Kick-off: 3-inch FPV quadcopter frame, 150 mm wheelbase

Our customer supplies small firms that build camera quadcopters for flying schools and clubs. They fit their own motors, boards and battery, and need a bare frame kit that carries a full-size digital video unit. Plan on 1,500 kits a year.

It must take:
- four motors of about 15 g, fixed by four M2 screws on 9 to 12 mm circles, with 76.2 mm propellers; 4 N thrust each
- two flight boards, 27 mm square and 8 mm tall, M2 holes on 20 x 20 mm
- the video unit: 44 x 37.8 x 14.4 mm, 38 g, 9 W, no mounting holes. A USB-C plug with a 12.35 mm grip must go in with the unit fitted
- its camera: 20.4 mm wide, 8 g, M2 holes in both sides, on a fixed 100 mm cable of 2.3 mm that may not bend tighter than 7 mm
- an 80 g battery on top, on a 15 mm strap
- two video antennas and two 3 mm receiver antenna tubes

Targets:
- kit mass at most 52 g, screws included
- height at most 52 mm without antennas or battery, for the carry case
- camera tilt from level to 50 degrees up, set by hand
- frame touches the ground before the lens does, at any tilt
- unit and camera stay put in a knock of 50 times gravity
- flight boards reached without taking the video unit off its mount

Take-off mass is about 280 g. It flies outdoors, over wet grass and dust, and the motors shake every joint. Pilots will crash it, so tell me what load breaks an arm; the customer will print that figure.

Cost aim: 12 euros a kit, parts and our labour.

We are a general small-parts maker with milling, routing, turning, presses, sheet metal and printing in house. Outside suppliers do moulding, casting, plating and anodising, and catalogue hardware comes from stockists.

# The design

Three loads come out of the brief. Each motor pulls up with 4 N. All four together give 16 N on 0.28 kg, or 57 m/s², so in a full-throttle pull-up the 80 g battery presses down with 4.6 N. In a knock of 50 g the video unit pulls with 0.038 kg × 490 m/s² = 19 N and the camera with 4 N.

**Fitting a wide body between four discs**

I first try a square X. At 150 mm wheelbase the motors sit 53 mm out and 53 mm fore and aft. The supports beside a 20.4 mm camera reach about 18 mm from the centreline, and there they stand nearly 2 mm inside the front propeller discs. So I squash the X. The front motors go to x = ±64.8 mm and the rear ones to ±58.4 mm, all 42.8 mm fore or aft of centre. The diagonal is still 150 mm. The front discs now start 26.7 mm from the centreline, and front and rear discs on one side clear each other by 85.8 − 76.2 = 9.6 mm.

Next is the stacking. The unit and both boards in one row need 44 + 27 + 27 = 98 mm, and the body has about 75 mm between its end supports. Stacking the boards under the unit takes about 18 mm of height and brings the frame to 53.5 mm, over the limit. Instead the boards lie one behind the other on the floor, centred at y = −19.5 and 17 mm, and the unit rides above them on a deck 10 mm up. That leaves 2 mm over an 8 mm board, or 1.2 mm where a tie passes under the deck. With a 1.5 mm deck, 2 mm of squeezed foam and the 14.4 mm unit, the stack is 27.9 mm high, so stock 30 mm standoffs suit. The unit's ties pass 1.3 mm under the top plate.

**One plate for the arms, and what it is made of**

Separate bolt-on arms are easy to replace. They need a second clamp plate, about 33 × 60 × 2 mm or 5.5 g, and eight screws with nuts, about 7 g. That takes a 48 g kit to 60 g, so the arms and floor are one plate.

An arm is 10 mm wide and 3 mm thick, with a section modulus of 10 × 3²/6 = 15 mm³. From motor to root is about 50 mm, so thrust gives 4 × 50/15 = 13 MPa. Carbon-epoxy sheet would be the strong choice. At about 250 euros a square metre, the 150 × 112 mm blank alone costs 4.20 euros, a third of the kit. Phenolic laminate costs well under a euro for that blank, weighs about the same, and lets radio through to the antennas. I take phenolic for all five plates. The price is stiffness and crash strength. At 7 GPa an arm bends 1 mm under full thrust, and at 100 MPa it breaks near 100 × 15/50 = 30 N. A 4 mm floor adds 7 g and misses the mass limit. The same outlines can be cut from 3K carbon-epoxy sheet for a buyer who pays for it.

At 1,500 a year the plates are routed from sheet. A mould for the floor plate at 6,000 euros would add 4 euros to each kit in the first year. Routing asks for round inside corners: the floor's windows have R1.1 and the tab slots R0.6.

**Holding a camera that tilts**

The camera hangs between two identical 2 mm plates. An M2 screw on each side goes through the plate into the camera, and friction holds the angle. Tightened to 0.2 N m, an M2 screw pulls about 500 N, and each face then resists 0.2 × 500 × 1.5 = 150 N mm. The camera's 4 N on an 8 mm arm asks for 32 N mm. A third screw runs in a curved slot 6.3 mm below the pivot and stops the travel at 0 and 60 degrees.

The pivot's height comes from the camera's lower rear corner, which swings on a 16.6 mm radius. At 17.4 mm above the floor it clears by 0.8 mm.

I don't want brackets or extra screws for these plates. Each has two tabs into the floor and one into the top plate. The plates are 30.1 mm tall between shoulders and the standoffs 30 mm, so the front top screws clamp them. Length errors in plates and standoffs can use up that 0.1 mm, so both need a tolerance before release.

The cable's spare length lies between these plates, 16 mm from the discs. It turns over the camera, runs down behind it and rises into its back, with no bend under 7 mm. A small tie round the front deck post holds it and lets it slide as the camera tilts.

**Strapping down a unit that has no holes**

Two 1.8 mm cable ties hold the unit to the deck through notches, over 3 mm foam squeezed to 2 mm so that the ties stay taut. The rear tie sits just behind the USB plug's grip. Windows through deck and foam let air reach the case's underside.

The deck stands on three posts, which sit flat without shimming. They are turned from 5 mm aluminium 6061-T6 bar and tapped M2 right through. Screws from below hold them to the floor, so deck, unit and ties lift off together.

The receiver's antenna tubes need splayed sockets that no cutter reaches easily. That piece is printed in PETG, since 1,500 a year doesn't pay for a mould. The video antennas rise into side notches in the top plate.

Standoffs, screws and ties are bought. Screws into metal threads have a thread-lock patch against the motors' shaking.

**Putting it together**

1. Standoffs stand on the floor plate and are screwed from below.
2. Posts are screwed to the bare deck, while a straight driver still reaches the screws. Then come foam, the unit with a USB plug in its port, and ties.
3. The deck goes on the floor plate with three screws from below.
4. The camera is screwed between its plates, the tabs drop into the floor, and the cable is tied to the front post.
5. The top plate, with the antenna mount already on it, goes over the upper tabs and takes four M3 screws.

To reach the flight boards, the builder takes out the four top screws and the three post screws, unplugs the video antennas and the unit's power lead, and lifts the camera out together with the deck.

**Check against the brief**

- Wheelbase 150 mm, 76.2 mm propellers, motor circles 9 to 12 mm: met.
- Two 27 mm boards: met, but the front one clears the nose post by only 0.3 mm, and both clear the tie heads by as little.
- Mass: about 48 g without the battery strap and its hook-and-loop patch, which leaves only 4 g for them; to be confirmed on the scales.
- Height: met. Floor screw heads 1.65, frame 34.5 and antenna mount 9.3 make 45.5 mm of the 52 mm allowed.
- Tilt: met, 0 to 60 degrees where 0 to 50 is asked. It is set by hand once the three side screws are eased with a 1.5 mm key.
- Lens guarded at any tilt: met. The lens ring's lower edge swings round the pivot on a radius of √(14.7² + 10.5²) = 18.1 mm. Guards on a 17.1 mm radius would leave it outside the line from the floor's nose to the guards, by about 0.4 mm at level and about 1 mm from 10 degrees upwards. The front edges of both camera plates therefore run on a 19.4 mm radius. The line then passes 18.5 mm from the pivot, so the ring stays at least 0.4 mm inside, with the least room near 10 degrees. The guards may show at the edge of the picture.
- Thrust: met, 13 MPa at the arm root, where 100 MPa breaks it. With a 15 g motor the arm rings near 80 Hz, so flight-control tuning is to be tested.
- Battery: met in flight if the strap is thinner than 1.3 mm. It passes between the ties, in the 2.1 mm gap over the unit, and the plate's sag takes 0.8 mm of that. Full throttle bends the top plate about 0.8 mm of the 1.3 mm above the ties. In a hard landing it will touch them and load the unit. That stays open: 35 mm standoffs and taller camera plates would add 5 mm of room within the height limit, if the mass allows.
- Knock of 50 g: the deck sees 36 MPa and the camera's friction has margin; to be tested.
- USB plug: met if the unit is stuck down with a plug in its port and the grip wholly ahead of the rear notches, because foam tape alone doesn't place it closely enough. The notch gives the rear tie 0.3 mm of play each way. With the port 2.2 mm behind the frame's centre, a tie pushed forward would foul the grip by 0.2 mm. The port therefore sits at 1.9 mm, and a square tie clears the grip by 0.1 mm anywhere in its notch.
- Boards reached with the unit still strapped: met.
- Cable bend: 7 mm as laid; to be tested at both ends of the tilt range.
- Antennas: met. The 3 mm receiver tubes spring into slit 2.8 mm sockets and the video antennas have their notches, but the builder adds the ties for the video antennas.
- Wet grass and dust: to be tested. Both can reach the boards through the floor's windows, so the builder must give the boards a protective coating. Phenolic takes up water at cut edges, and the tab slots have only 0.05 mm play each way.
- Cooling at 9 W: to be tested.
- Arm breaking load: about 30 N at the motor, to be confirmed before it is printed. Bending to that point absorbs ½ × 30 N × 8 mm = 0.12 J, the whole craft falling about 40 mm onto one arm. Hard ground will break arms, and a broken arm means a new floor plate. For a craft that will be crashed this isn't settled: either the floor is cut from carbon-epoxy, or the customer agrees to stock floor plates as spares. We have yet to ask.
- Cost: not costed, so the 12 euros aren't shown; parts, routing time and assembly must be priced before release. Phenolic sheet, routing without moulds, stock standoffs and one pattern for both camera plates serve it.

design.py (build123d, millimetres) builds the pieces and their assembly, and ends with product, the parts list, where each made piece names the folder of its shop programs. Its other words: bodies: what moves as one, the first standing still; joins: how the copies of a body hold; joints: a tree, each at 0 in the pose drawn; holds_by: the pair that keeps a setting, or hand, or load; flexible: thin and springy; stops: copies that meet at the end of a range; cables: drawn only; order: each copy with the way it comes from, and how far; show: about six seconds of the product at work; beside: lies by the product; slings: cloth or cord fast to two bodies; in_place: wound, tied or threaded where it sits; yearly: how many are made in a year; spec: the ratings, loads, sizes and flows of such a product. Part 1 of 2:

FILE: design.py
"""3-inch FPV quadcopter frame, 150 mm wheelbase, with an HD video unit on a raised deck. The nose points to -y."""

from math import copysign, degrees

from build123d import *


CLOSED = False  # False: cage and top plate wait beside the frame; True: the cage sits in its slots under the screwed top plate

# Screws: thread, pitch, head diameter, head height, key
M2, M2_PITCH, M2_HEAD_D, M2_HEAD_H, M2_KEY = 2, 0.4, 3.8, 2, 1.5  # ISO 4762
M3, M3_PITCH, M3_HEAD_D, M3_HEAD_H, M3_KEY = 3, 0.5, 5.7, 1.65, 2  # ISO 7380
M2_HOLE, M3_HOLE = 2.2, 3.2  # ISO 273, fine
PAN_D, PAN_H = 4, 1.6  # ISO 7045 M2
WASHER_D, WASHER_T = 4.5, 0.6  # captive under the heads of the deck screws
TAPPING_L, TAPPING_HEAD_D, TAPPING_HEAD_H = 6, 3.8, 1.65
M2_SHORT, M2_LONG = 5, 6
M3_SHORT, M3_LONG = 6, 8

# Plates. An outline is a list of corners (x, y, radius); of a symmetric one, the half on +x
FLIGHT_SHEET = "3K twill carbon-epoxy sheet, 0/90, matt"
LAMINATE = "phenolic laminate"
BOTTOM_T, TOP_T, DECK_T, CHEEK_T = 3, 1.5, 1.5, 2
WINDOW_R = 1.1

# Standoffs (bought, knurled with wheels) and deck posts
STANDOFF_D, STANDOFF_L, STANDOFF_EDGE = 5, 30, 0.3
KNURL_STARTS, KNURL_LEAD, KNURL_DEPTH, KNURL_W = 16, 30, 0.09, 0.92
SINK = 0.15  # lead-in of a tapped hole
STANDOFF_THREAD_L, STANDOFF_HOLE_L = 7, 9.5
FRONT_X, FRONT_Y = 15.7, -42.5
REAR_X, REAR_Y = 10, 36.5
STANDOFFS = [(s * x, y) for x, y in ((FRONT_X, FRONT_Y), (REAR_X, REAR_Y)) for s in (-1, 1)]
POST_D, POST_L, POST_EDGE = 5, 10, 0.3
NOSE_POST_Y, EAR_X, EAR_Y = -35.8, 21.5, 13.2
POSTS = [(0, NOSE_POST_Y), (-EAR_X, EAR_Y), (EAR_X, EAR_Y)]

# Tabs and slots that trap the camera cage
CAMERA_W = 20.4
CHEEK_X = (CAMERA_W + CHEEK_T) / 2
TAB_L, TAB_PITCH, TAB_LEAD = 4.8, 10.7, 0.3
ROOT_R, ROOT_OUT = 0.6, 0.4  # dog-bone at a tab's root, so that the edge seats right up to it
SLOT_W, SLOT_L, SLOT_R = CHEEK_T + 0.1, 5.6, 0.6  # the round corners locate a tab within 0.05 each way
PINCH = 0.1  # the camera plates are taller than the standoffs, so the front screws clamp the cage
CHEEK_H = STANDOFF_L + PINCH

# Bottom plate
MOTOR_Y = 42.8
ARMS = [(64.8, -MOTOR_Y, -16.5), (58.4, MOTOR_Y, 31.5)]  # motor x, y and sweep: 150 from a front motor to the opposite rear one
MOTOR_SEATS = [(s * x, y, sweep if s > 0 else 180 - sweep) for x, y, sweep in ARMS for s in (1, -1)]
ARM_L, ARM_W = 52, 10
WAIST_X, NOSE_X, NOSE_Y, TAIL_Y, EAR_EDGE_X = 16.5, 19.1, -59, 40.3, EAR_X + 3
BODY = [(5.5, -54.2, 2), (9.2, NOSE_Y, 1), (13.2, NOSE_Y, 1.5), (NOSE_X, -51.5, 20), (NOSE_X, -30, 0), (WAIST_X, -30, 0),
        (WAIST_X, 7.4, 1.5), (EAR_EDGE_X, 10.9, 2.5), (EAR_EDGE_X, 20, 0), (17.5, 20, 0), (13.2, TAIL_Y, 2), (7.4, TAIL_Y, 1.5), (4, 34.7, 1.5)]
ARM_ROOTS = [(NOSE_X, -34.5, 3), (WAIST_X, -23.3, 3), (EAR_EDGE_X, 16.3, 3), (17, 23.2, 3)]  # blends between arms and body
MOTOR_PAD = [(-9, ARM_W / 2, 3), (-5.7, 7.8, 2.5), (-3.1, 7.8, 2.5), (-1.1, 6.2, 1.5), (1.1, 6.2, 1.5), (3.1, 7.8, 2.5),
             (6.2, 7.8, 2.5), (8.4, 5.6, 2), (8, 2.8, 1.2), (11.6, 0, 2.2)]  # along and across the arm
MOTOR_BORE, MOTOR_PCD_MIN, MOTOR_PCD_MAX = 4.5, 9, 12  # 11xx to 14xx motors, 4 x M2
STACK = 20  # 20 x 20 flight boards, M2: up to 27 square on the front seat, 30 on the rear
STACK_YS = (-19.5, 17)
STACK_WINDOW = [(2.3, 0, WINDOW_R), (6.5, -4.7, WINDOW_R), (10.3, -4.7, WINDOW_R), (10.3, 4.7, WINDOW_R), (6.5, 4.7, WINDOW_R)]  # those of the rear stack
NOSE_WINDOW = [(2.1, -50.1, WINDOW_R), (4, -41.6, WINDOW_R), (0, -39.1, WINDOW_R)]

# Top plate
TOP_WAIST_X, HORN_Y = 16.7, -52.3
TOP = [(8.6, -43.3, 6.5), (9.2, HORN_Y, 1), (13.9, HORN_Y, 1.5), (NOSE_X, -44.8, 2), (NOSE_X, -38.1, 2), (TOP_WAIST_X, -33.5, 2),
       (TOP_WAIST_X, 3, 10), (19, 20.9, 0.8), (13.5, 16.1, 1.3), (11.4, 18.6, 1.3), (17.8, 24.3, 2), (18.6, 31, 2),
       (13, TAIL_Y, 1.5), (6.8, TAIL_Y, 1), (5.9, 37.2, 1.2), (3.4, 35.8, 1), (3.3, 30, 3)]
CROSS_Y, CROSS_SIZE, CROSS_WEB, CROSS_ANGLE = -7.9, 20.7, 4.2, 42.5
TOP_FRONT_WINDOW = [(1.6, -35.7, WINDOW_R), (6.8, -34.1, WINDOW_R), (10.9, -20.5, WINDOW_R), (2.8, -25.3, WINDOW_R)]
TOP_REAR_WINDOW = [(0, 6.1, WINDOW_R), (5.8, 10, WINDOW_R), (2.4, 20, WINDOW_R)]
# Each side notch holds a video antenna: its 3 mm stem rises from the MMCX elbow plug straight below, 11 outside the rear propeller's
# circle, and a tie through the two slots draws it into the notch's end. The builder fits antennas and ties
TIE_SLOTS, TIE_SLOT_W, TIE_SLOT_L, TIE_SLOT_ANGLE = [(14.5, 14), (12.3, 23)], 2.2, 3.1, 42
MOUNT_X, MOUNT_Y = 6, 33.4
WIRE_HOLE_AT, WIRE_HOLE_D = (14.1, 31.7), 2.5

# Camera plate: y from the rear tab, z from the edge that stands on the bottom plate
PIVOT_Y, PIVOT_Z = -6.1, 17.4
TILT_R, TILT_SLOT_W, TILT_MAX = 6.3, 2.2, 60
TILT = 13
GUARD_R, GUARD_CROWN_R, GUARD_CHIN_R = 19.4, 7, 5  # the lens ring's lower edge swings on 18.1
GUARD_SLOT_R, GUARD_SLOT_W, GUARD_SLOT_FROM, GUARD_SLOT_ARC = 12.1, 3.9, 141, 52
CHEEK_BACK_Y, CHEEK_STEP_Y = 8.7, HORN_Y - FRONT_Y - 0.2
CHEEK = [(-16.8, 0, 0.3), (CHEEK_BACK_Y, 0, 0.3), (CHEEK_BACK_Y, 5.6, 2), (3.9, 11.4, 1.1), (5.8, 20.7, 1.5), (CHEEK_BACK_Y, 23.7, 1.5),
         (CHEEK_BACK_Y, CHEEK_H, 0.5), (CHEEK_STEP_Y, CHEEK_H, 0), (CHEEK_STEP_Y, CHEEK_H + TOP_T, 0.5),
         (-26, CHEEK_H + TOP_T, 0), (-26, 13.9, 0), (-16.3, 6.4, 1.1)]

# Video unit (bought): y from its middle, z from its underside
UNIT_L, UNIT_W, UNIT_H, UNIT_Y = 44, 37.8, 14.4, -9.7  # a USB-C grip ends 0.1 ahead of the rear tie's notches
UNIT_EDGE, LID_T, COVER_T, SEAM_Y = 0.5, 1.2, 1, -12.1  # lid and cover stand in from the case by its bevel
CASE_H = UNIT_H - LID_T
UNIT = [(10.8, -UNIT_L / 2, 1.5), (13.3, -19.4, 1), (UNIT_W / 2, -19.4, 3), (UNIT_W / 2, UNIT_L / 2, 3.5)]
UNIT_SCREW_X, UNIT_SCREW_Y = 15, -15
SMALL, SMALL_PITCH, SMALL_L, SMALL_HEAD_D, SMALL_HEAD_H, SMALL_KEY = 1.6, 0.35, 4, 2.6, 0.6, 1.3  # the unit's own low-head screws
FIN_COUNT, FIN_PITCH, FIN_GAP, FIN_Z = 6, 2.1, 1.1, 7.1
FIN_CUT = [(7.2, -22.1), (8.4, -20.9), (10.4, -20.9), (12.4, -18.6), (13.5, -19.5), (13.5, -22.1)]
FLANK_CUT = [(19, -15.4), (18.1, -12.5), (18.1, -10), (19, -10)]
RIB_COUNT, RIB_PITCH, RIB_GAP, RIB_DEPTH, RIB_FROM, RIB_TO = 8, 1.05, 0.5, 0.3, -10, 4.5
PORT_Y, PORT_Z, PORT_W, PORT_H, PORT_DEPTH, PORT_SINK = 11.6, 8, 9, 3.2, 7.3, 0.3  # USB-C: 6.2 of the plug's 6.65 shell go in
DISH_W, DISH_H, DISH_R, DISH_SLOPE = 12.4, 7.6, 1.2, 60  # a shallow dish round the port, as wide as the largest USB-C grip, 12.35
RELIEF_Z, RELIEF_W, RELIEF_T, RELIEF_D, RELIEF_L, RELIEF_NECK = 7.6, 5.6, 0.8, 3.6, 3, 4
BOOT_D, BEAD_L = 3.2, 0.9  # the relief's soft boot, and the bead at its tip
CABLE_D, CABLE_R = 2.3, 7  # no bend is tighter than three diameters
BUNDLE_D = 1.5  # the coaxial wires without their jacket
BAY_W, BAY_FROM, BAY_TO, BAY_FLOOR, BAY_R, FRONT_BAY_W, UNIT_WALL = 34.4, -12.6, 20.5, 1, 2, 14, 1.5
BAY_Y, BAY_L = (BAY_FROM + BAY_TO) / 2, BAY_TO - BAY_FROM
PCB_T, PCB_PLAY, LEDGE = 0.8, 0.2, 1.2
LOW_PCB_Z, HIGH_PCB_Z = PORT_Z - PORT_H / 2 - PCB_T, PORT_Z + PORT_H / 2
SHIELD_W, SHIELD_L, SHIELD_H, SHIELD_T, SHIELD_Y, HEAT_PAD_T = 26, 22, 2, 0.2, 2, 0.8
CHIPS = [(-4.5, 0, 12, 12), (7, -4, 8, 7), (7, 5, 8, 7)]  # x, y from the shield's middle, sizes
POWER_W, POWER_H, POWER_L, POWER_PINS, POWER_PITCH = 13.2, 4.2, 5, 8, 1.25  # JST GH, 8 pins
AERIAL_X, AERIAL_D, AERIAL_BORE, AERIAL_L = 13.5, 3.2, 2.4, 5  # MMCX, in line with the ends of the top plate's side notches
CARD_W, CARD_H, CARD_DEPTH, CARD_T, CARD_Y = 12, 1.6, 11, 1, 9.6  # microSD, ahead of the rear tie
PLUG_W, PLUG_L, PLUG_Y, RISER_YS = 10, 3, -15.5, (-8.5, 16.5)  # connectors on the processor board

# Camera (bought): y and z from its pivot
CAMERA_H, CAMERA_R, LENS_Z = 20, 2, -3.8
FACE_Y, FRONT_SEAM_Y, BACK_SEAM_Y, BACK_Y = -4.4, -1.8, 6.8, 9.2
NECK_D, NECK_L, RING_D, RING_L, GLASS_D, GLASS_RISE = 13, 4.9, 14, 5.4, 8.2, 0.7
CAMERA_SCREW_X, CAMERA_SCREW_BORE, CAMERA_SCREW_SINK = 7.4, 3.4, 1.4
NOTCH_COUNT, NOTCH_PITCH, NOTCH_W, NOTCH_L, NOTCH_DEPTH = 6, 2.1, 1.2, 1.6, 0.35
BARREL_D, BARREL_BORE, HOLDER_D, HOLDER_W, BULKHEAD_Y, SENSOR_Y, CAMERA_WALL = 10, 7, 12, 14, 2.2, 4.2, 1
SIDE_THREAD_L, LENS_YS, SOCKET_H = 3.8, (-10.5, -4.5, 0), 1.5
OUTLET_X, OUTLET_Z, OUTLET_L = 6.2, 3, 1.5  # the cable passes beside the front deck post

# Deck, pad and ties
TIE_YS, TIE_W, TIE_T, TIE_R = (-18.5, 9.4), 1.8, 0.8, 1.3  # the rear tie passes behind the grip of a USB-C plug, and runs on square over the lid
TIE_HEAD_W, TIE_HEAD_H, TIE_HEAD_X = 3.6, 3, -15.6  # the heads hang beside the 27 mm flight boards
LEAD_TIE_SPAN = 4.4  # a third tie holds the camera cable to the nose post, and lets it slide as the camera tilts
NOTCH_X, DECK_NOTCH_W, PRONG_X, DECK_WAIST_X = 17.2, 2.4, 19.8, 15
EAR_FRONT_Y, EAR_BACK_Y = TIE_YS[1] + DECK_NOTCH_W / 2, EAR_Y + 3
DECK = [(3, NOSE_POST_Y - 3, 2.8), (4.7, -29.3, 2), (12, -29.3, 2), (12, -22.3, 2), (PRONG_X, -22.3, 0.8), (PRONG_X, -14.7, 0.8),
        (DECK_WAIST_X, -14.7, 2), (DECK_WAIST_X, 5, 2), (PRONG_X, 5, 0.8), (PRONG_X, EAR_FRONT_Y, 0), (EAR_EDGE_X, EAR_FRONT_Y, 2.6), (EAR_EDGE_X, EAR_BACK_Y, 2.9),
        (15, EAR_BACK_Y, 3), (11, 12, 3)]  # under the unit
VENT_W, VENT_L, VENT_R, VENT_YS = 14, 12, 2, (-17, -1)
PAD_W, PAD_L, PAD_R, PAD_Y = 22, 37, 2, -9
PAD_T, PAD_FITTED = 3, 2  # the ties squeeze the foam by a third, and it keeps them taut

# Receiver antenna mount, for the top plate's tail
FILAMENT = "PETG"
MOUNT_BAR_W, MOUNT_BAR_H, MOUNT_PILOT, MOUNT_CLEAR = 5, 5.5, 1.6, 0.4
TUBE_D, TUBE_L, TUBE_X, TUBE_Y, TUBE_SPLAY, TUBE_RAKE = 4.8, 10, 1.9, 3.4, 25, 30
TUBE_BORE, TUBE_DEPTH, TUBE_SLIT, TUBE_LEAD, WIRE_BORE = 2.8, 7, 0.6, 0.3, 2  # slit sockets spring onto 3 mm antenna tubes, which stop on a shoulder

# Heights: the frame stands on the heads of its four floor screws
FLOOR_Z = M3_HEAD_H
FLOOR_TOP = FLOOR_Z + BOTTOM_T
DECK_Z = FLOOR_TOP + POST_L
UNIT_Z = DECK_Z + DECK_T + PAD_FITTED
TOP_Z = FLOOR_TOP + STANDOFF_L

# Where the pieces wait that go on last
CAGE_AT, CAGE_TURN = (2.1, -125.4), 4
TOP_AT, TOP_TURN = (95.7, 5), -1.3
MOUNT_AT = (-27.5, 1)
SCREWS_AT = [(-33, -3.4), (-33, 2.8), (-33, 9), (-33, 15.2)]
MOUNT_SCREWS_AT = [(-20.5, -11.5), (-25, -10.5)]
LEAD_TIE_AT = (-19, 34)

UP = (Align.CENTER, Align.CENTER, Align.MIN)
DOWN = (Align.CENTER, Align.CENTER, Align.MAX)


def outline(corners):
    """A sketch through corners (x, y, radius)."""
    with BuildSketch() as sketch:
        with BuildLine():
            Polyline(*[c[:2] for c in corners], close=True)
        make_face()
        for x, y, r in corners:
            if r:
                fillet(sketch.vertices().sort_by_distance((x, y, 0))[0], r)
    return sketch.sketch


def both_sides(half):
    return half + [(-x, y, r) for x, y, r in reversed(half) if x]


def across(y):
    """A plane at y with x to the right and z up; it faces the nose."""
    return Plane.XZ.offset(-y)


def make_bottom_plate():
    motors = [Location((x, y), sweep) for x, y, sweep in MOTOR_SEATS]
    side = [(-ARM_L, ARM_W / 2, 0)] + MOTOR_PAD
    arm = outline([(u, -v, r) for u, v, r in side] + side[-2::-1])
    body, stack_window, nose_window = outline(both_sides(BODY)), outline(STACK_WINDOW), outline(both_sides(NOSE_WINDOW))
    with BuildPart() as plate:
        with BuildSketch() as plan:
            add(body)
            with Locations(*motors):
                add(arm)
            for x, y, r in both_sides(ARM_ROOTS):
                fillet(plan.vertices().sort_by_distance((x, y, 0))[0], r)
        extrude(amount=BOTTOM_T)
        with BuildSketch():  # windows
            add(nose_window)
            with Locations(*[(0, y) for y in STACK_YS]), PolarLocations(0, 4):
                add(stack_window)
        extrude(amount=BOTTOM_T, mode=Mode.SUBTRACT)
        with BuildSketch():  # motor seats
            with Locations(*motors):
                Circle(MOTOR_BORE / 2)
                with PolarLocations((MOTOR_PCD_MIN + MOTOR_PCD_MAX) / 4, 4, start_angle=45):
                    SlotCenterToCenter((MOTOR_PCD_MAX - MOTOR_PCD_MIN) / 2, M2_HOLE)
        extrude(amount=BOTTOM_T, mode=Mode.SUBTRACT)
        with BuildSketch():  # tab slots
            with Locations((0, FRONT_Y - TAB_PITCH / 2)), GridLocations(2 * CHEEK_X, TAB_PITCH, 2, 2):
                RectangleRounded(SLOT_W, SLOT_L, SLOT_R)
        extrude(amount=BOTTOM_T, mode=Mode.SUBTRACT)
        with Locations(*STANDOFFS):
            Hole(M3_HOLE / 2)
        with Locations(*POSTS):
            Hole(M2_HOLE / 2)
        with Locations(*[(0, y) for y in STACK_YS]), GridLocations(STACK, STACK, 2, 2):
            Hole(M2_HOLE / 2)
    return plate.part


def make_top_plate():
    plan, front_window, rear_window = outline(both_sides(TOP)), outline(TOP_FRONT_WINDOW), outline(both_sides(TOP_REAR_WINDOW))
    with BuildPart() as plate:
        extrude(plan, amount=TOP_T, dir=(0, 0, 1))
        with BuildSketch() as cross:  # four windows round an X web
            with Locations((0, CROSS_Y)):
                Rectangle(CROSS_SIZE, CROSS_SIZE)
                for angle in (-CROSS_ANGLE, CROSS_ANGLE):
                    Rectangle(2 * CROSS_SIZE, CROSS_WEB, rotation=angle, mode=Mode.SUBTRACT)
            fillet(cross.vertices(), WINDOW_R)
        extrude(amount=TOP_T, mode=Mode.SUBTRACT)
        with BuildSketch():  # what comes in pairs
            add(front_window)
            with Locations(*TIE_SLOTS):
                SlotOverall(TIE_SLOT_L, TIE_SLOT_W, rotation=TIE_SLOT_ANGLE)
            with Locations((CHEEK_X, FRONT_Y)):
                RectangleRounded(SLOT_W, SLOT_L, SLOT_R)
            mirror(about=Plane.YZ)
            add(rear_window)
        extrude(amount=TOP_T, dir=(0, 0, 1), mode=Mode.SUBTRACT)
        with Locations(*STANDOFFS):
            Hole(M3_HOLE / 2)
        with Locations((-MOUNT_X, MOUNT_Y), (MOUNT_X, MOUNT_Y)):
            Hole(M2_HOLE / 2)
        with Locations(WIRE_HOLE_AT):
            Hole(WIRE_HOLE_D / 2)
    return plate.part


def make_camera_plate():
    """Drawn flat: its x runs to the frame's tail, its y is up."""
    pivot, blank, top = (PIVOT_Y, PIVOT_Z), outline(CHEEK), CHEEK_H + TOP_T
    tabs = [(-TAB_PITCH, 0, -BOTTOM_T), (0, 0, -BOTTOM_T), (0, CHEEK_H, TOP_T)]  # middle, root, reach
    with BuildSketch() as guard:
        with Locations(pivot):
            Circle(GUARD_R)
        with Locations((CHEEK[0][0], 0)):
            Rectangle(2 * GUARD_R, PIVOT_Z, align=Align.MIN)
        with Locations((PIVOT_Y, 0)):
            Rectangle(GUARD_R, top, align=Align.MIN)
    with BuildPart() as plate:
        with BuildSketch() as plan:
            add(blank)
            add(guard.sketch, mode=Mode.INTERSECT)
            fillet(plan.vertices().group_by(Axis.Y)[-1].sort_by(Axis.X)[0], GUARD_CROWN_R)
            fillet(plan.vertices().filter_by_position(Axis.Y, 0, PIVOT_Z).sort_by(Axis.X)[0], GUARD_CHIN_R)
            for middle, root, reach in tabs:
                with Locations((middle, root + reach / 2)):
                    RectangleRounded(TAB_L, abs(reach), TAB_LEAD)
                with Locations((middle, root)):
                    Rectangle(TAB_L, abs(reach))
                with Locations((middle, root + copysign(ROOT_OUT, reach))), GridLocations(TAB_L + 2 * ROOT_OUT, 0, 2, 1):
                    Circle(ROOT_R, mode=Mode.SUBTRACT)
            with Locations((CHEEK_STEP_Y + ROOT_OUT, CHEEK_H + ROOT_OUT)):
                Circle(ROOT_R, mode=Mode.SUBTRACT)
        extrude(amount=CHEEK_T, dir=(0, 0, 1))
        with BuildSketch():  # the window behind the lens guard, and the lock screw's slot
            SlotArc(CenterArc(pivot, GUARD_SLOT_R, GUARD_SLOT_FROM, GUARD_SLOT_ARC, mode=Mode.PRIVATE), GUARD_SLOT_W)
            SlotArc(CenterArc(pivot, TILT_R, 270 - TILT_MAX, TILT_MAX, mode=Mode.PRIVATE), TILT_SLOT_W)
        extrude(amount=CHEEK_T, dir=(0, 0, 1), mode=Mode.SUBTRACT)
        with Locations(pivot):
            Hole(M2_HOLE / 2)
    return plate.part


def make_deck():
    blank = outline(both_sides(DECK))
    with BuildPart() as deck:
        with BuildSketch():
            add(blank)
            with Locations(*[(s * PRONG_X, y) for s in (-1, 1) for y in TIE_YS]):  # notches for the ties
                SlotOverall(2 * (PRONG_X - NOTCH_X), DECK_NOTCH_W, mode=Mode.SUBTRACT)
            with Locations(*[(0, y) for y in VENT_YS]):
                RectangleRounded(VENT_W, VENT_L, VENT_R, mode=Mode.SUBTRACT)
        extrude(amount=DECK_T, dir=(0, 0, 1))
        with Locations(*POSTS):
            Hole(M2_HOLE / 2)
    return deck.part


def knurled_bar():
    """One pitch of the diamond knurl, repeated along the standoff."""
    pitch, beyond = KNURL_LEAD / KNURL_STARTS, 0.01
    spread = degrees(KNURL_W / STANDOFF_D)
    mouth = Vector(STANDOFF_D / 2 + beyond, 0)
    with BuildSketch() as grooves:
        with PolarLocations(0, KNURL_STARTS):
            Polygon((STANDOFF_D / 2 - KNURL_DEPTH, 0), mouth.rotate(Axis.Z, -spread), (STANDOFF_D / 2 + 0.3, 0), mouth.rotate(Axis.Z, spread), align=None)
    with BuildPart() as ring:
        Cylinder(STANDOFF_D / 2, pitch, rotation=(0, 0, 5), align=UP)
        for hand in (1, -1):
            add([Solid.extrude_linear_with_rotation(groove, (0, 0, 0), (0, 0, pitch), hand * 360 / KNURL_STARTS) for groove in grooves.faces()], mode=Mode.SUBTRACT)
    foot, *skin, top = ring.faces().sort_by(Axis.Z)
    rows = [Pos(Z=k * pitch) for k in range(round(STANDOFF_L / pitch))]
    return Solid(Shell([foot, *[row * face for row in rows for face in skin], rows[-1] * top]))


def make_standoff():
    bar, rim, thread, core = knurled_bar(), STANDOFF_D / 2, M3 / 2, (M3 - M3_PITCH) / 2
    with BuildPart() as standoff:
        add(bar)
        with BuildSketch(Plane.XZ):  # at each end a countersunk M3 hole and a chamfer
            Polygon((0, 0), (thread + SINK, 0), (thread, SINK), (thread, STANDOFF_THREAD_L), (core, STANDOFF_THREAD_L),
                    (core, STANDOFF_HOLE_L), (0, STANDOFF_HOLE_L + 0.6 * core), align=None)
            Polygon((rim - STANDOFF_EDGE, 0), (rim + STANDOFF_EDGE, 0), (rim + STANDOFF_EDGE, 2 * STANDOFF_EDGE), align=None)
            mirror(about=Plane.XZ.offset(-STANDOFF_L / 2))
        revolve(axis=Axis.Z, mode=Mode.SUBTRACT)
    return standoff.part


def make_deck_post():
    with BuildPart() as post:
        Cylinder(POST_D / 2, POST_L, align=UP)
        chamfer(post.edges().filter_by(GeomType.CIRCLE), POST_EDGE)
        Hole(M2 / 2)
        chamfer(post.edges().filter_by(GeomType.CIRCLE).group_by(SortBy.RADIUS)[0], SINK)
    return post.part


def make_unit_pad():
    with BuildPart() as pad:
        with BuildSketch():
            with Locations((0, PAD_Y)):
                RectangleRounded(PAD_W, PAD_L, PAD_R)
            with Locations(*[(0, y) for y in VENT_YS]):
                RectangleRounded(VENT_W, VENT_L, VENT_R, mode=Mode.SUBTRACT)
        extrude(amount=PAD_T)
    return pad.part


def make_antenna_mount():
    tubes = [Location((s * TUBE_X, TUBE_Y, 0), (-TUBE_RAKE, s * TUBE_SPLAY, 0)) for s in (-1, 1)]
    with BuildPart() as mount:
        with Locations(*tubes):
            Cylinder(TUBE_D / 2, 2 * TUBE_L)
        split(bisect_by=Plane.XY)
        with BuildSketch():
            SlotCenterToCenter(2 * MOUNT_X, MOUNT_BAR_W)
        extrude(amount=MOUNT_BAR_H)
        with Locations((0, REAR_Y - MOUNT_Y, 0)), GridLocations(2 * REAR_X, 0, 2, 1):  # room for the rear top screws
            Cylinder(M3_HEAD_D / 2 + MOUNT_CLEAR, MOUNT_BAR_H, align=UP, mode=Mode.SUBTRACT)
        with Locations(*tubes), Locations((0, 0, TUBE_L)):
            CounterBoreHole(WIRE_BORE / 2, TUBE_BORE / 2, TUBE_DEPTH, 2 * TUBE_L)
            Cone(TUBE_BORE / 2, TUBE_BORE / 2 + TUBE_LEAD, TUBE_LEAD, align=DOWN, mode=Mode.SUBTRACT)
            Box(TUBE_SLIT, TUBE_D, TUBE_DEPTH, align=(Align.CENTER, Align.MIN, Align.MAX), mode=Mode.SUBTRACT)
        with GridLocations(2 * MOUNT_X, 0, 2, 1):
            Hole(MOUNT_PILOT / 2)
    return mount.part


def make_cable_tie():
    """Drawn tight round the unit and into the deck's notches; z = 0 is the deck's underside."""
    low = DECK_T + PAD_FITTED
    inside = outline(both_sides([(NOTCH_X + 0.5, 0, TIE_R), (UNIT_W / 2, low, low), (UNIT_W / 2, low + UNIT_H, TIE_R)]))
    with BuildPart() as tie:
        with BuildSketch(Plane.XZ):
            add(inside)
            offset(amount=TIE_T)
            add(inside, mode=Mode.SUBTRACT)
        extrude(amount=TIE_W / 2, both=True)
        with BuildSketch(Plane.XY.offset(-TIE_HEAD_H)):
            with Locations((TIE_HEAD_X, 0)):
                RectangleRounded(TIE_HEAD_W, TIE_HEAD_W, TIE_T)
        extrude(amount=TIE_HEAD_H)
        with Locations((TIE_HEAD_X, 0, -TIE_HEAD_H)):  # the tail, cut short
            Box(TIE_T, TIE_W, TIE_T, align=DOWN)
    return tie.part


def make_lead_tie():
    """A flat loop round the nose post, which stands on its z axis, and the camera cable."""
    with BuildPart() as tie:
        with BuildSketch():
            with Locations((-LEAD_TIE_SPAN / 2, 0)):
                SlotCenterToCenter(LEAD_TIE_SPAN, POST_D + 2 * TIE_T)
                SlotCenterToCenter(LEAD_TIE_SPAN, POST_D, mode=Mode.SUBTRACT)
        extrude(amount=TIE_W / 2, both=True)
        with BuildSketch(Plane.YZ.offset(-LEAD_TIE_SPAN - POST_D / 2 - TIE_T / 4)):  # the head, its tail cut flush
            RectangleRounded(TIE_HEAD_W, TIE_HEAD_W, TIE_T)
        extrude(amount=-TIE_HEAD_H)
    return tie.part


def socket_screw(d, length, head_d, head_h, key):
    with BuildPart() as screw:
        Cylinder(head_d / 2, head_h, align=UP)
        Cylinder(d / 2, length, align=DOWN)
        ends = screw.edges().filter_by(GeomType.CIRCLE).sort_by(Axis.Z)
        chamfer([ends[0], ends[-1]], d / 10)
        with BuildSketch(Plane.XY.offset(head_h)):
            RegularPolygon(key / 2, 6, major_radius=False)
        extrude(amount=-0.55 * d, mode=Mode.SUBTRACT)
    return screw.part


def button_screw(length):
    rim, crown = 0.25, 1.25
    with BuildPart() as screw:
        with BuildSketch(Plane.XZ):
            with BuildLine():
                Polyline((crown, M3_HEAD_H), (0, M3_HEAD_H), (0, -length), (M3 / 2 - 0.3, -length), (M3 / 2, 0.3 - length), (M3 / 2, 0), (M3_HEAD_D / 2, 0), (M3_HEAD_D / 2, rim))
                RadiusArc((M3_HEAD_D / 2, rim), (crown, M3_HEAD_H), -M3)
            make_face()
        revolve(axis=Axis.Z)
        with BuildSketch(Plane.XY.offset(M3_HEAD_H)):
            RegularPolygon(M3_KEY / 2, 6, major_radius=False)
        extrude(amount=-1.1, mode=Mode.SUBTRACT)
    return screw.part


def make_floor_screw():
    return button_screw(M3_LONG)


def make_top_screw():
    return button_screw(M3_SHORT)


def make_camera_screw():
    return socket_screw(M2, M2_SHORT, M2_HEAD_D, M2_HEAD_H, M2_KEY)


def cross_screw(length, head_d, head_h, point, washer_t=0):
    with BuildPart() as screw:
        Cylinder(head_d / 2, washer_t + head_h, align=UP)
        fillet(screw.faces().sort_by(Axis.Z)[-1].edges(), 0.7)
        if washer_t:
            Cylinder(WASHER_D / 2, washer_t, align=UP)
        Cylinder(M2 / 2, length - washer_t, align=DOWN)
        chamfer(screw.faces().sort_by(Axis.Z)[0].edges(), point)
        with Locations((0, 0, washer_t + head_h)), PolarLocations(0, 2, angular_range=180):
            Box(2.2, 0.55, 2, mode=Mode.SUBTRACT)
    return screw.part


def make_post_screw():
    return cross_screw(M2_LONG, PAN_D, PAN_H, M2 / 10)


def make_deck_screw():
    return cross_screw(M2_SHORT, PAN_D, PAN_H, M2 / 10, WASHER_T)


def make_mount_screw():
    return cross_screw(TAPPING_L, TAPPING_HEAD_D, TAPPING_HEAD_H, M2 / 3)


def make_small_screw():
    with BuildPart() as screw:
        Cylinder(SMALL_HEAD_D / 2, SMALL_HEAD_H, align=UP)
        Cylinder(SMALL / 2, SMALL_L, align=DOWN)
        with BuildSketch(Plane.XY.offset(SMALL_HEAD_H)):
            RegularPolygon(SMALL_KEY / 2, 6, major_radius=False)
        extrude(amount=-0.5, mode=Mode.SUBTRACT)
    return screw.part


# The video unit, bought complete

UNIT_SCREWS = [(-UNIT_SCREW_X, UNIT_SCREW_Y), (UNIT_SCREW_X, UNIT_SCREW_Y)]
POWER_Z, AERIAL_Z, CARD_Z = LOW_PCB_Z - POWER_H / 2, LOW_PCB_Z + PCB_T + AERIAL_D / 2, LOW_PCB_Z + PCB_T + CARD_H / 2


def make_unit_case():
    plan = outline(both_sides(UNIT))
    with BuildPart() as case:
        extrude(plan, amount=CASE_H, dir=(0, 0, 1))
        chamfer(case.edges().filter_by(Plane.XY), UNIT_EDGE)
        with BuildSketch(*[Plane.XY.offset(FIN_Z + (k - (FIN_COUNT - 1) / 2) * FIN_PITCH) for k in range(FIN_COUNT)]):  # cooling fins at the front corners
            Polygon(*FIN_CUT[::-1], align=None)
            Polygon(*FLANK_CUT[::-1], align=None)
            mirror(about=Plane.YZ)
        extrude(amount=FIN_GAP / 2, both=True, mode=Mode.SUBTRACT)
        with Locations(*[(s * UNIT_W / 2, (RIB_FROM + RIB_TO) / 2, FIN_Z + (k - (RIB_COUNT - 1) / 2) * RIB_PITCH) for s in (-1, 1) for k in range(RIB_COUNT)]):
            Box(2 * RIB_DEPTH, RIB_TO - RIB_FROM, RIB_GAP, mode=Mode.SUBTRACT)
        with BuildSketch(Plane.YZ.offset(UNIT_W / 2)):
            with Locations((PORT_Y, PORT_Z)):
                RectangleRounded(DISH_W, DISH_H, DISH_R)
        extrude(amount=-PORT_SINK, taper=DISH_SLOPE, mode=Mode.SUBTRACT)
        with BuildSketch(Plane.XY.offset(LOW_PCB_Z)):  # the boards' bay
            with Locations((0, BAY_Y)):
                RectangleRounded(BAY_W, BAY_L, BAY_R)
            with Locations((0, UNIT_WALL - UNIT_L / 2)):
                RectangleRounded(FRONT_BAY_W, UNIT_L / 2, BAY_R, align=(Align.CENTER, Align.MIN))
        extrude(amount=CASE_H, mode=Mode.SUBTRACT)
        with BuildSketch(Plane.XY.offset(BAY_FLOOR)):
            with Locations((0, BAY_Y)):
                RectangleRounded(BAY_W - 2 * LEDGE, BAY_L - 2 * LEDGE, BAY_R)
        extrude(amount=LOW_PCB_Z, mode=Mode.SUBTRACT)
        with Locations((0, SHIELD_Y, 0)):  # the processor's heat goes into this plinth
            Box(SHIELD_W, SHIELD_L, LOW_PCB_Z - SHIELD_H - HEAT_PAD_T, align=UP)
        with BuildSketch(Plane.YZ.offset(UNIT_W / 2)):
            with Locations((PORT_Y, PORT_Z)):
                SlotOverall(PORT_W, PORT_H)
        extrude(amount=-PORT_DEPTH, mode=Mode.SUBTRACT)
        with Locations((-UNIT_W / 2, CARD_Y, CARD_Z)):
            Box(CARD_DEPTH, CARD_W, CARD_H, mode=Mode.SUBTRACT)
        with BuildSketch(across(UNIT_L / 2)):
            with Locations((0, POWER_Z)):
                Rectangle(POWER_W, POWER_H)
            with Locations((-AERIAL_X, AERIAL_Z), (AERIAL_X, AERIAL_Z)):
                Circle(AERIAL_D / 2 + PCB_PLAY)
        extrude(amount=POWER_L, mode=Mode.SUBTRACT)
        with Locations((0, -UNIT_L / 2, RELIEF_Z - RELIEF_NECK / 2)):  # the strain relief drops into this notch
            Box(RELIEF_NECK, 3 * UNIT_WALL, CASE_H, align=UP, mode=Mode.SUBTRACT)
        with Locations(*[(x, y, CASE_H) for x, y in UNIT_SCREWS]):
            Hole(SMALL / 2, SMALL_L + 0.5)
    return case.part


def unit_top():
    blank = outline(both_sides(UNIT))
    with BuildSketch() as plan:
        add(blank)
        offset(amount=-UNIT_EDGE)
    return plan.sketch


def make_unit_lid():
    with BuildPart() as lid:
        extrude(unit_top(), amount=LID_T, dir=(0, 0, 1))
        chamfer(lid.faces().sort_by(Axis.Z)[-1].edges(), UNIT_EDGE)
        split(bisect_by=across(SEAM_Y), keep=Keep.BOTTOM)
    return lid.part


def make_cable_cover():
    with BuildPart() as cover:
        extrude(unit_top(), amount=COVER_T, dir=(0, 0, 1))
        chamfer(cover.faces().sort_by(Axis.Z)[-1].edges(), UNIT_EDGE / 2)
        split(bisect_by=across(SEAM_Y - 0.15), keep=Keep.TOP)
        with Locations((0, (UNIT_WALL - UNIT_L) / 2, 0)):  # a tongue holds the strain relief down
            Box(RELIEF_NECK - 0.3, UNIT_WALL, CASE_H - RELIEF_Z - RELIEF_NECK / 2, align=DOWN)
        with Locations(*[(x, y, COVER_T) for x, y in UNIT_SCREWS]):
            CounterBoreHole(SMALL / 2 + 0.1, SMALL_HEAD_D / 2 + 0.2, SMALL_HEAD_H)
    return cover.part


def make_unit_relief():
    """z runs out of the case's front face."""
    with BuildPart() as relief:
        with BuildSketch():
            RectangleRounded(RELIEF_W, RELIEF_W, 1)
        extrude(amount=RELIEF_T)
        Box(RELIEF_NECK, RELIEF_NECK, UNIT_WALL, align=DOWN)
        with Locations((0, 0, -UNIT_WALL)):
            Box(RELIEF_W, RELIEF_NECK, RELIEF_T, align=DOWN)
        Hole(CABLE_D / 2)
        add(sleeve(UNIT_OUTLET, BOOT_D, RELIEF_T, RELIEF_L - BEAD_L))
        add(sleeve(UNIT_OUTLET, RELIEF_D, RELIEF_L - BEAD_L, RELIEF_L))
    return relief.part


def make_processor_board():
    with BuildPart() as board:
        with BuildSketch():
            with Locations((0, BAY_Y)):
                RectangleRounded(BAY_W - 2 * PCB_PLAY, BAY_L - 2 * PCB_PLAY, BAY_R)
            with Locations((0, PLUG_Y - PLUG_L / 2)):
                Rectangle(PLUG_W + 2, UNIT_L / 2, align=(Align.CENTER, Align.MIN))
        extrude(amount=PCB_T)
        for x, y, w, length in CHIPS:  # video processor, memory and power chips
            with Locations((x, SHIELD_Y + y, 0)):
                Box(w, length, SHIELD_H - SHIELD_T, align=DOWN)
        with Locations((0, PLUG_Y, PCB_T)):  # camera socket
            Box(PLUG_W, PLUG_L, CABLE_D, align=UP)
        with Locations(*[(0, y, PCB_T) for y in RISER_YS]):  # board-to-board connectors carry the radio board
            Box(PLUG_W + 2, PLUG_L, PORT_H, align=UP)
    return board.part


def make_radio_board():
    with BuildPart() as board:
        with BuildSketch():
            with Locations((0, BAY_Y)):
                RectangleRounded(BAY_W - 2 * PCB_PLAY, BAY_L - 2 * PCB_PLAY, BAY_R)
        extrude(amount=PCB_T)
        for x, y, w, length in CHIPS:  # transceiver and two amplifiers
            with Locations((x, SHIELD_Y + y, PCB_T)):
                Box(w - 2, length - 2, SHIELD_H - SHIELD_T, align=UP)
    return board.part


def make_shield_can():
    with BuildPart() as can:
        Box(SHIELD_W, SHIELD_L, SHIELD_H, align=UP)
        Box(SHIELD_W - 2 * SHIELD_T, SHIELD_L - 2 * SHIELD_T, SHIELD_H - SHIELD_T, align=UP, mode=Mode.SUBTRACT)
    return can.part


def make_heat_pad():
    with BuildPart() as pad:
        Box(SHIELD_W - 2, SHIELD_L - 2, HEAT_PAD_T, align=UP)
    return pad.part


def make_usb_socket():
    """Like the other sockets, its mouth is at z = 0."""
    with BuildPart() as socket:
        with BuildSketch():
            SlotOverall(PORT_W, PORT_H)
        extrude(amount=-PORT_DEPTH)
        with BuildSketch():
            SlotOverall(8.4, 2.6)
            Rectangle(6.7, 0.7, mode=Mode.SUBTRACT)
        extrude(amount=1 - PORT_DEPTH, mode=Mode.SUBTRACT)
    return socket.part


def make_power_socket():
    with BuildPart() as socket:
        Box(POWER_W, POWER_H, POWER_L, align=DOWN)
        with BuildSketch():
            Rectangle(POWER_W - 2, POWER_H - 1.8)
            with Locations((0, -1)):  # keyway for the plug's latch
                Rectangle(POWER_W / 2, 1.4)
            with GridLocations(POWER_PITCH, 0, POWER_PINS, 1):
                Rectangle(0.3, 0.6, mode=Mode.SUBTRACT)
        extrude(amount=1.5 - POWER_L, mode=Mode.SUBTRACT)
    return socket.part


def make_antenna_socket():
    with BuildPart() as socket:
        Cylinder(AERIAL_D / 2, AERIAL_L, align=DOWN)
        Hole(AERIAL_BORE / 2, AERIAL_L - 2)
    return socket.part


def make_card_socket():
    with BuildPart() as socket:
        Box(CARD_W, CARD_H, CARD_DEPTH, align=DOWN)
        Box(CARD_W - 0.8, CARD_T, CARD_DEPTH - 1, align=DOWN, mode=Mode.SUBTRACT)
    return socket.part


# The camera, bought with the unit

CAMERA_SCREWS = [(-CAMERA_SCREW_X, LENS_Z + CAMERA_SCREW_X), (CAMERA_SCREW_X, LENS_Z - CAMERA_SCREW_X)]
RING_Y = FACE_Y - NECK_L
CAMERA_TOP = LENS_Z + CAMERA_H / 2


def camera_section(y, wall=0):
    with BuildSketch(across(y)) as section:
        with Locations((0, LENS_Z)):
            RectangleRounded(CAMERA_W - 2 * wall, CAMERA_H - 2 * wall, CAMERA_R - wall)
    return section.sketch


def make_camera_body():
    with BuildPart() as body:
        extrude(camera_section(BACK_SEAM_Y), amount=BACK_SEAM_Y - FRONT_SEAM_Y)
        extrude(camera_section(BACK_SEAM_Y, CAMERA_WALL), amount=BACK_SEAM_Y - BULKHEAD_Y, mode=Mode.SUBTRACT)
        with Locations(across(FRONT_SEAM_Y)):
            with Locations((0, LENS_Z)):
                Hole(HOLDER_D / 2)
            with Locations(*CAMERA_SCREWS):
                Hole(SMALL / 2, SMALL_L - 0.5)
        with Locations(*[Location((s * CAMERA_W / 2, 0, z), (0, s * 90, 0)) for s in (-1, 1) for z in (0, -TILT_R)]):  # pivot and lock holes
            Hole(M2 / 2, SIDE_THREAD_L)
        with Locations(*[(0, y, z) for y in (FRONT_SEAM_Y, BACK_SEAM_Y + NOTCH_L / 2) for z in (CAMERA_TOP, CAMERA_TOP - CAMERA_H)]), GridLocations(NOTCH_PITCH, 0, NOTCH_COUNT, 1):
            Box(NOTCH_W, 2 * NOTCH_L, 2 * NOTCH_DEPTH, mode=Mode.SUBTRACT)
    return body.part


def make_camera_front():
    with BuildPart() as front:
        extrude(camera_section(FRONT_SEAM_Y), amount=FRONT_SEAM_Y - FACE_Y)
        fillet(front.faces().sort_by(Axis.Y)[0].edges(), 0.7)
        with Locations(across(FACE_Y)):
            with Locations((0, LENS_Z)):
                Cylinder(NECK_D / 2, NECK_L, align=UP)
        fillet(front.edges().filter_by(GeomType.CIRCLE).filter_by(lambda e: abs(e.radius - NECK_D / 2) < 0.01).sort_by(Axis.Y)[-1], 0.7)
        with Locations(across(FACE_Y)):
            with Locations((0, LENS_Z)):
                Hole(BARREL_D / 2)
            with Locations(*CAMERA_SCREWS):
                CounterBoreHole(SMALL / 2 + 0.1, CAMERA_SCREW_BORE / 2, CAMERA_SCREW_SINK)
    return front.part


def make_camera_back():
    with BuildPart() as back:
        extrude(camera_section(BACK_Y), amount=BACK_Y - BACK_SEAM_Y)
        fillet(back.faces().sort_by(Axis.Y)[-1].edges(), 0.7)
        extrude(camera_section(BACK_Y - CAMERA_WALL, CAMERA_WALL), amount=BACK_Y - BACK_SEAM_Y, mode=Mode.SUBTRACT)
        with Locations(across(BACK_Y)), Locations((OUTLET_X, OUTLET_Z)):
            Hole(RELIEF_D / 2)
    return back.part


def make_camera_relief():
    with BuildPart() as relief:
        with Locations((0, 0, -CAMERA_WALL)):
            Cylinder(RELIEF_D / 2 + 0.3, RELIEF_T, align=DOWN)
        Hole(CABLE_D / 2)
        add(sleeve(CAMERA_OUTLET, RELIEF_D, -CAMERA_WALL - OUTLET_L, 0))
    return relief.part


def make_lens_barrel():
    """z runs forward from the back of its ring."""
    seat = RING_L - 1
    with BuildPart() as barrel:
        Cylinder(RING_D / 2, RING_L, align=UP)
        chamfer(barrel.edges().filter_by(GeomType.CIRCLE), 0.3)
        Cylinder(BARREL_D / 2, BULKHEAD_Y - RING_Y, align=DOWN)
        with Locations((0, 0, RING_L)):
            CounterBoreHole(BARREL_BORE / 2, GLASS_D / 2, RING_L - seat)
    return barrel.part


def make_front_lens():
    with BuildPart() as lens:
        with BuildSketch(Plane.XZ):
            with BuildLine():
                Polyline((0, GLASS_RISE), (0, -1), (GLASS_D / 2, -1), (GLASS_D / 2, -0.3))
                TangentArc((0, GLASS_RISE), (GLASS_D / 2, -0.3), tangent=(1, 0))
            make_face()
        revolve(axis=Axis.Z)
    return lens.part


def make_inner_lens():
    with BuildPart() as lens:
        with BuildSketch(Plane.XZ):
            with BuildLine():
                TangentArc((0, 1), (BARREL_BORE / 2, 0.4), tangent=(1, 0))
                Line((BARREL_BORE / 2, 0.4), (BARREL_BORE / 2, -0.4))
                TangentArc((0, -1), (BARREL_BORE / 2, -0.4), tangent=(1, 0))
                Line((0, -1), (0, 1))
            make_face()
        revolve(axis=Axis.Z)
    return lens.part


def make_lens_holder():
    """z runs forward from the sensor board."""
    with BuildPart() as holder:
        Box(HOLDER_W, HOLDER_W, SENSOR_Y - BULKHEAD_Y, align=UP)
        Cylinder(HOLDER_D / 2, SENSOR_Y - FRONT_SEAM_Y, align=UP)
        Hole(BARREL_D / 2)
    return holder.part


def make_sensor_board():
    with BuildPart() as board:
        with BuildSketch():
            RectangleRounded(CAMERA_W - 2 * (CAMERA_WALL + PCB_PLAY), CAMERA_H - 2 * (CAMERA_WALL + PCB_PLAY), CAMERA_R - CAMERA_WALL)
        extrude(amount=-PCB_T)
        Box(7, 6, PCB_T, align=UP)  # image sensor
        with Locations((-2, -3, -PCB_T)):  # serialiser
            Box(7, 7, 1, align=DOWN)
        with Locations((OUTLET_X - 2, OUTLET_Z - LENS_Z, -PCB_T)):  # cable socket
            Box(8, PLUG_L, SOCKET_H, align=DOWN)
    return board.part


FORWARD, BACKWARD, LEFT, RIGHT, OVER = (90, 0, 0), (-90, 0, 180), (90, 90, 0), (90, -90, 0), (180, 0, 0)  # where a piece's z points
UNIT_PLACE = Location((0, UNIT_Y, UNIT_Z))
if CLOSED:
    CAGE = Location((0, FRONT_Y, FLOOR_TOP - PINCH / 2))  # floor and top plate each give half of the pinch
    TOP_PLACE = Location((0, 0, TOP_Z))
    TOP_SCREWS = [Location((x, y, TOP_Z + TOP_T)) for x, y in STANDOFFS]
    MOUNT_PLACE = Location((0, MOUNT_Y, TOP_Z + TOP_T))
    MOUNT_SCREWS = [Location((x, MOUNT_Y, TOP_Z), OVER) for x in (-MOUNT_X, MOUNT_X)]
    LEAD_TIE = Location((0, NOSE_POST_Y, DECK_Z - TIE_W / 2))
    # All 100 mm of the cable stay between the camera plates, 16 from the propellers: it turns over the camera, runs down behind it
    # through the lead tie, crosses the floor ahead of the nose post, and rises into the camera's back
    CABLE_LEADS, CABLE_BENDS = (5.1, 6.8), CABLE_R
    CABLE_WAY = [(3.5, -39.5, 30.7), (11.9, -53.1, 38.2), (-9.8, -49.7, 33.3), (-7.6, -36.9, 29.2), (-5.2, -34.5, 15.6), (-7.6, -40.4, 3.4),
                 (7.1, -38.9, 6.9), (9.1, -34.1, 12)]
else:
    CAGE = Location((*CAGE_AT, BOTTOM_T), CAGE_TURN)
    TOP_PLACE = Location(TOP_AT, TOP_TURN)
    TOP_SCREWS = [Location((x, y, M3_HEAD_H), OVER) for x, y in SCREWS_AT]
    MOUNT_PLACE = Location(MOUNT_AT, -90)
    MOUNT_SCREWS = [Location((x, y, TAPPING_HEAD_H), OVER) for x, y in MOUNT_SCREWS_AT]
    LEAD_TIE = Location((*LEAD_TIE_AT, TIE_HEAD_W / 2))
    CABLE_LEADS, CABLE_BENDS = (4.6, 9.3), [12, 20, 30, 12, 60, 30]
    CABLE_WAY = [(1.8, -43, 23.8), (9.2, -58.2, 10.5), (11.9, -78, 4.3), (7.6, -101.2, 14.9)]
CAMERA = CAGE * Location((0, PIVOT_Y, PIVOT_Z), (-TILT, 0, 0))
UNIT_OUTLET = UNIT_PLACE * Location((0, -UNIT_L / 2, RELIEF_Z), FORWARD)
CAMERA_OUTLET = CAMERA * Location((OUTLET_X, BACK_Y, OUTLET_Z), BACKWARD)


def cable_line():
    """Straights and arcs from the unit's face to the inside of the camera's back; the first and last corner lie on the outlets' axes."""
    start, end = Plane(UNIT_OUTLET), Plane(CAMERA_OUTLET)
    with BuildLine() as line:
        FilletPolyline(start.origin, start.offset(CABLE_LEADS[0]).origin, *CABLE_WAY, end.offset(CABLE_LEADS[1]).origin, end.offset(-CAMERA_WALL).origin,
                       radius=CABLE_BENDS)
    return line.wire()


def sleeve(outlet, d, start, end):
    """A length of soft boot that bends with the cable, in its outlet's coordinates; lengths below 0 count from the camera's end."""
    line = outlet.inverse() * cable_line()
    path = line.trim(*[(start < 0) + length / line.length for length in (start, end)])
    with BuildPart() as boot:
        with BuildSketch(Plane(path @ 0, z_dir=path % 0)):
            Circle(d / 2)
            Circle(CABLE_D / 2, mode=Mode.SUBTRACT)
        sweep(path=path)
    return boot.part


def make_camera_cable():
    with BuildPart() as cable:
        with BuildSketch(Plane(UNIT_OUTLET)):
            Circle(CABLE_D / 2)
        sweep(path=cable_line())
    return cable.part

if __name__ == "__main__":
    camera_plate, standoff, deck_post, cable_tie = make_camera_plate(), make_standoff(), make_deck_post(), make_cable_tie()
    floor_screw, top_screw, post_screw, camera_screw, small_screw = make_floor_screw(), make_top_screw(), make_post_screw(), make_camera_screw(), make_small_screw()
    deck_screw, mount_screw = make_deck_screw(), make_mount_screw()
    shield_can, heat_pad, antenna_socket, inner_lens = make_shield_can(), make_heat_pad(), make_antenna_socket(), make_inner_lens()
    assembly = Compound(children=[
        Location((0, 0, FLOOR_Z)) * make_bottom_plate(),  # Bottom plate-1
        *[Location((x, y, FLOOR_TOP)) * standoff for x, y in STANDOFFS],  # Standoff
        *[Location((x, y, FLOOR_Z), OVER) * floor_screw for x, y in STANDOFFS],  # Floor screw
        *[Location((x, y, FLOOR_TOP)) * deck_post for x, y in POSTS],  # Deck post
        *[Location((x, y, FLOOR_Z), OVER) * post_screw for x, y in POSTS],  # Post screw
        Location((0, 0, DECK_Z)) * make_deck(),  # Deck-1
        *[Location((x, y, DECK_Z + DECK_T)) * deck_screw for x, y in POSTS],  # Deck screw
        Location((0, 0, DECK_Z + DECK_T)) * make_unit_pad(),  # Unit pad-1
        *[Location((0, y, DECK_Z)) * cable_tie for y in TIE_YS],  # Cable tie
        UNIT_PLACE * make_unit_case(),  # Unit case-1
        UNIT_PLACE * Location((0, 0, CASE_H)) * make_unit_lid(),  # Unit lid-1
        UNIT_PLACE * Location((0, 0, CASE_H)) * make_cable_cover(),  # Cable cover-1
        *[UNIT_PLACE * Location((x, y, CASE_H + COVER_T - SMALL_HEAD_H)) * small_screw for x, y in UNIT_SCREWS],  # Cover screw
        UNIT_OUTLET * make_unit_relief(),  # Unit strain relief-1
        UNIT_PLACE * Location((0, 0, LOW_PCB_Z)) * make_processor_board(),  # Processor board-1
        UNIT_PLACE * Location((0, 0, HIGH_PCB_Z)) * make_radio_board(),  # Radio board-1
        UNIT_PLACE * Location((0, SHIELD_Y, LOW_PCB_Z), OVER) * shield_can,  # Shield can-1
        UNIT_PLACE * Location((0, SHIELD_Y, HIGH_PCB_Z + PCB_T)) * shield_can,  # Shield can-2
        *[UNIT_PLACE * Location((0, SHIELD_Y, z)) * heat_pad for z in (LOW_PCB_Z - SHIELD_H - HEAT_PAD_T, CASE_H - HEAT_PAD_T)],  # Heat pad
        UNIT_PLACE * Location((UNIT_W / 2 - PORT_SINK, PORT_Y, PORT_Z), LEFT) * make_usb_socket(),  # USB socket-1
        UNIT_PLACE * Location((-BAY_W / 2, CARD_Y, CARD_Z), RIGHT) * make_card_socket(),  # Card socket-1
        UNIT_PLACE * Location((0, UNIT_L / 2, POWER_Z), BACKWARD) * make_power_socket(),  # Power socket-1
        *[UNIT_PLACE * Location((x, UNIT_L / 2, AERIAL_Z), BACKWARD) * antenna_socket for x in (-AERIAL_X, AERIAL_X)],  # Antenna socket
        *[CAGE * Location((x - CHEEK_T / 2, 0, 0), LEFT) * camera_plate for x in (-CHEEK_X, CHEEK_X)],  # Camera plate
        CAMERA * Location((-CHEEK_X - CHEEK_T / 2, 0, 0), RIGHT) * camera_screw,  # Pivot screw-1
        CAMERA * Location((CHEEK_X + CHEEK_T / 2, 0, 0), LEFT) * camera_screw,  # Pivot screw-2
        CAMERA * Location((-CHEEK_X - CHEEK_T / 2, 0, -TILT_R), RIGHT) * camera_screw,  # Lock screw-1
        CAMERA * make_camera_body(),  # Camera body-1
        CAMERA * make_camera_front(),  # Camera front-1
        CAMERA * make_camera_back(),  # Camera back-1
        *[CAMERA * Location((x, FACE_Y + CAMERA_SCREW_SINK, z), FORWARD) * small_screw for x, z in CAMERA_SCREWS],  # Shell screw
        CAMERA * Location((0, RING_Y, LENS_Z), FORWARD) * make_lens_barrel(),  # Lens barrel-1
        CAMERA * Location((0, RING_Y - RING_L, LENS_Z), FORWARD) * make_front_lens(),  # Front lens-1
        *[CAMERA * Location((0, y, LENS_Z), FORWARD) * inner_lens for y in LENS_YS],  # Inner lens
        CAMERA * Location((0, SENSOR_Y, LENS_Z), FORWARD) * make_lens_holder(),  # Lens holder-1
        CAMERA * Location((0, SENSOR_Y, LENS_Z), FORWARD) * make_sensor_board(),  # Sensor board-1
        CAMERA_OUTLET * make_camera_relief(),  # Camera strain relief-1
        Location() * make_camera_cable(),  # Camera cable-1
        LEAD_TIE * make_lead_tie(),  # Lead tie-1
        TOP_PLACE * make_top_plate(),  # Top plate-1
        *[place * top_screw for place in TOP_SCREWS],  # Top screw
        MOUNT_PLACE * make_antenna_mount(),  # Antenna mount-1
        *[place * mount_screw for place in MOUNT_SCREWS],  # Mount screw
    ])


def spot(place, *point):
    return list((place * Location(point)).position)


def way(place, *direction):
    return list((place * Location(direction)).position - place.position)


def copies(name, count):
    return [f"{name}-{k + 1}" for k in range(count)]


def tapped(d, pitch, start, end):
    return {"male": False, "d": d, "pitch": pitch, "from": list(start), "to": list(end)}


def male(d, pitch, length):
    return {"male": True, "d": d, "pitch": pitch, "from": [0, 0, 0], "to": [0, 0, -length]}


def of_unit(material, finish, grams, **more):
    return {"bought": "digital HD FPV air unit 44 x 37.8 x 14.4, 5.8 GHz, 7.4-17.6 V 9 W, with 100 mm camera cable", "material": material, "finish": finish, "grams": grams, **more}


def of_camera(material, finish, grams, **more):
    return {"bought": "digital HD FPV camera 20 mm, for the air unit", "material": material, "finish": finish, "grams": grams, **more}


CARBON, SILVER, BLACK_STEEL = "#4d4f54 matt carbon fibre plastic", "#d6d7d8 paint", "blackened steel"
CABLE_FINISH = "#3c3c40 rubber"
LOCKED = "with thread lock patch"  # the motors shake every screw
SMALL_THREAD = [male(SMALL, SMALL_PITCH, SMALL_L)]
UNIT_COPIES = ["Unit case-1", "Unit lid-1", "Cable cover-1", *copies("Cover screw", 2), "Unit strain relief-1", "Camera cable-1", "Processor board-1", "Radio board-1",
               *copies("Shield can", 2), *copies("Heat pad", 2), "USB socket-1", "Card socket-1", "Power socket-1", *copies("Antenna socket", 2)]
CAMERA_COPIES = ["Camera body-1", "Camera front-1", "Camera back-1", *copies("Shell screw", 2), "Lens barrel-1", "Front lens-1", *copies("Inner lens", 3),
                 "Lens holder-1", "Sensor board-1", "Camera strain relief-1"]
TILT_SCREWS = [*copies("Pivot screw", 2), "Lock screw-1"]
ACROSS, BACK_ACROSS = way(CAGE, 1, 0, 0), way(CAGE, -1, 0, 0)
if CLOSED:
    ROOF_STEPS = [{"put": ["Lead tie-1"], "in_place": "tied"}, {"group": "roof", "steps": [
        {"put": ["Top plate-1"]},
        {"put": ["Antenna mount-1"], "from": [0, 0, 1], "travel": 15},
        {"put": copies("Mount screw", 2), "from": [0, 0, -1], "travel": 15}]},
        {"put": ["@roof"], "from": [0, 0, 1], "travel": 15}]
    LEAD_JOINS = [["Lead tie-1", held, "tie"] for held in ("Deck post-1", "Camera cable-1")]
    BESIDE = []
else:  # these steps only lay the last pieces on the bench
    ROOF_STEPS = [{"put": ["Top plate-1", "Lead tie-1"], "from": [0, 0, 1], "travel": 15},
                  {"put": ["Antenna mount-1", *copies("Mount screw", 2)], "from": [-1, 0, 0], "travel": 15}]
    LEAD_JOINS = []
    BESIDE = ["Top plate-1", *copies("Top screw", 4), "Antenna mount-1", *copies("Mount screw", 2), "Lead tie-1"]

product = {
    "name": "3-inch FPV quadcopter frame",
    "yearly": 1500,
    "pieces": {
        "Bottom plate": {"folder": "bottom_plate", "material": LAMINATE, "finish": CARBON},
        "Top plate": {"folder": "top_plate", "material": LAMINATE, "finish": CARBON},
        "Camera plate": {"folder": "camera_plate", "material": LAMINATE, "finish": CARBON},
        "Deck": {"folder": "deck", "material": LAMINATE, "finish": CARBON},
        "Deck post": {"folder": "deck_post", "material": "aluminium 6061-T6", "finish": "#26272b anodised aluminium"},
        "Unit pad": {"folder": "unit_pad", "material": "foam", "finish": "black foam"},
        "Antenna mount": {"folder": "antenna_mount", "material": FILAMENT, "finish": "black plastic"},
        "Standoff": {"bought": f"knurled round aluminium standoff M3 x {STANDOFF_L}, female-female, outside {STANDOFF_D}, red anodised",
                     "material": "aluminium 6061-T6", "finish": "#e05f88 anodised aluminium", "grams": 1.1,
                     "threads": [tapped(M3, M3_PITCH, (0, 0, z), (0, 0, abs(z - STANDOFF_THREAD_L))) for z in (0, STANDOFF_L)]},
        "Floor screw": {"bought": f"ISO7380 M3x{M3_LONG} {LOCKED}", "finish": BLACK_STEEL},
        "Top screw": {"bought": f"ISO7380 M3x{M3_SHORT} {LOCKED}", "finish": BLACK_STEEL},
        "Post screw": {"bought": f"ISO7045 M2x{M2_LONG} {LOCKED}", "finish": BLACK_STEEL},
        "Deck screw": {"bought": f"pan head screw and captive washer M2 x {M2_SHORT}, ISO 10644, {LOCKED}", "material": "bolt steel 23MnB4", "finish": BLACK_STEEL,
                       "grams": 0.3, "threads": [male(M2, M2_PITCH, M2_SHORT - WASHER_T)]},
        "Mount screw": {"bought": f"TAPPING 2x{TAPPING_L}", "finish": BLACK_STEEL},
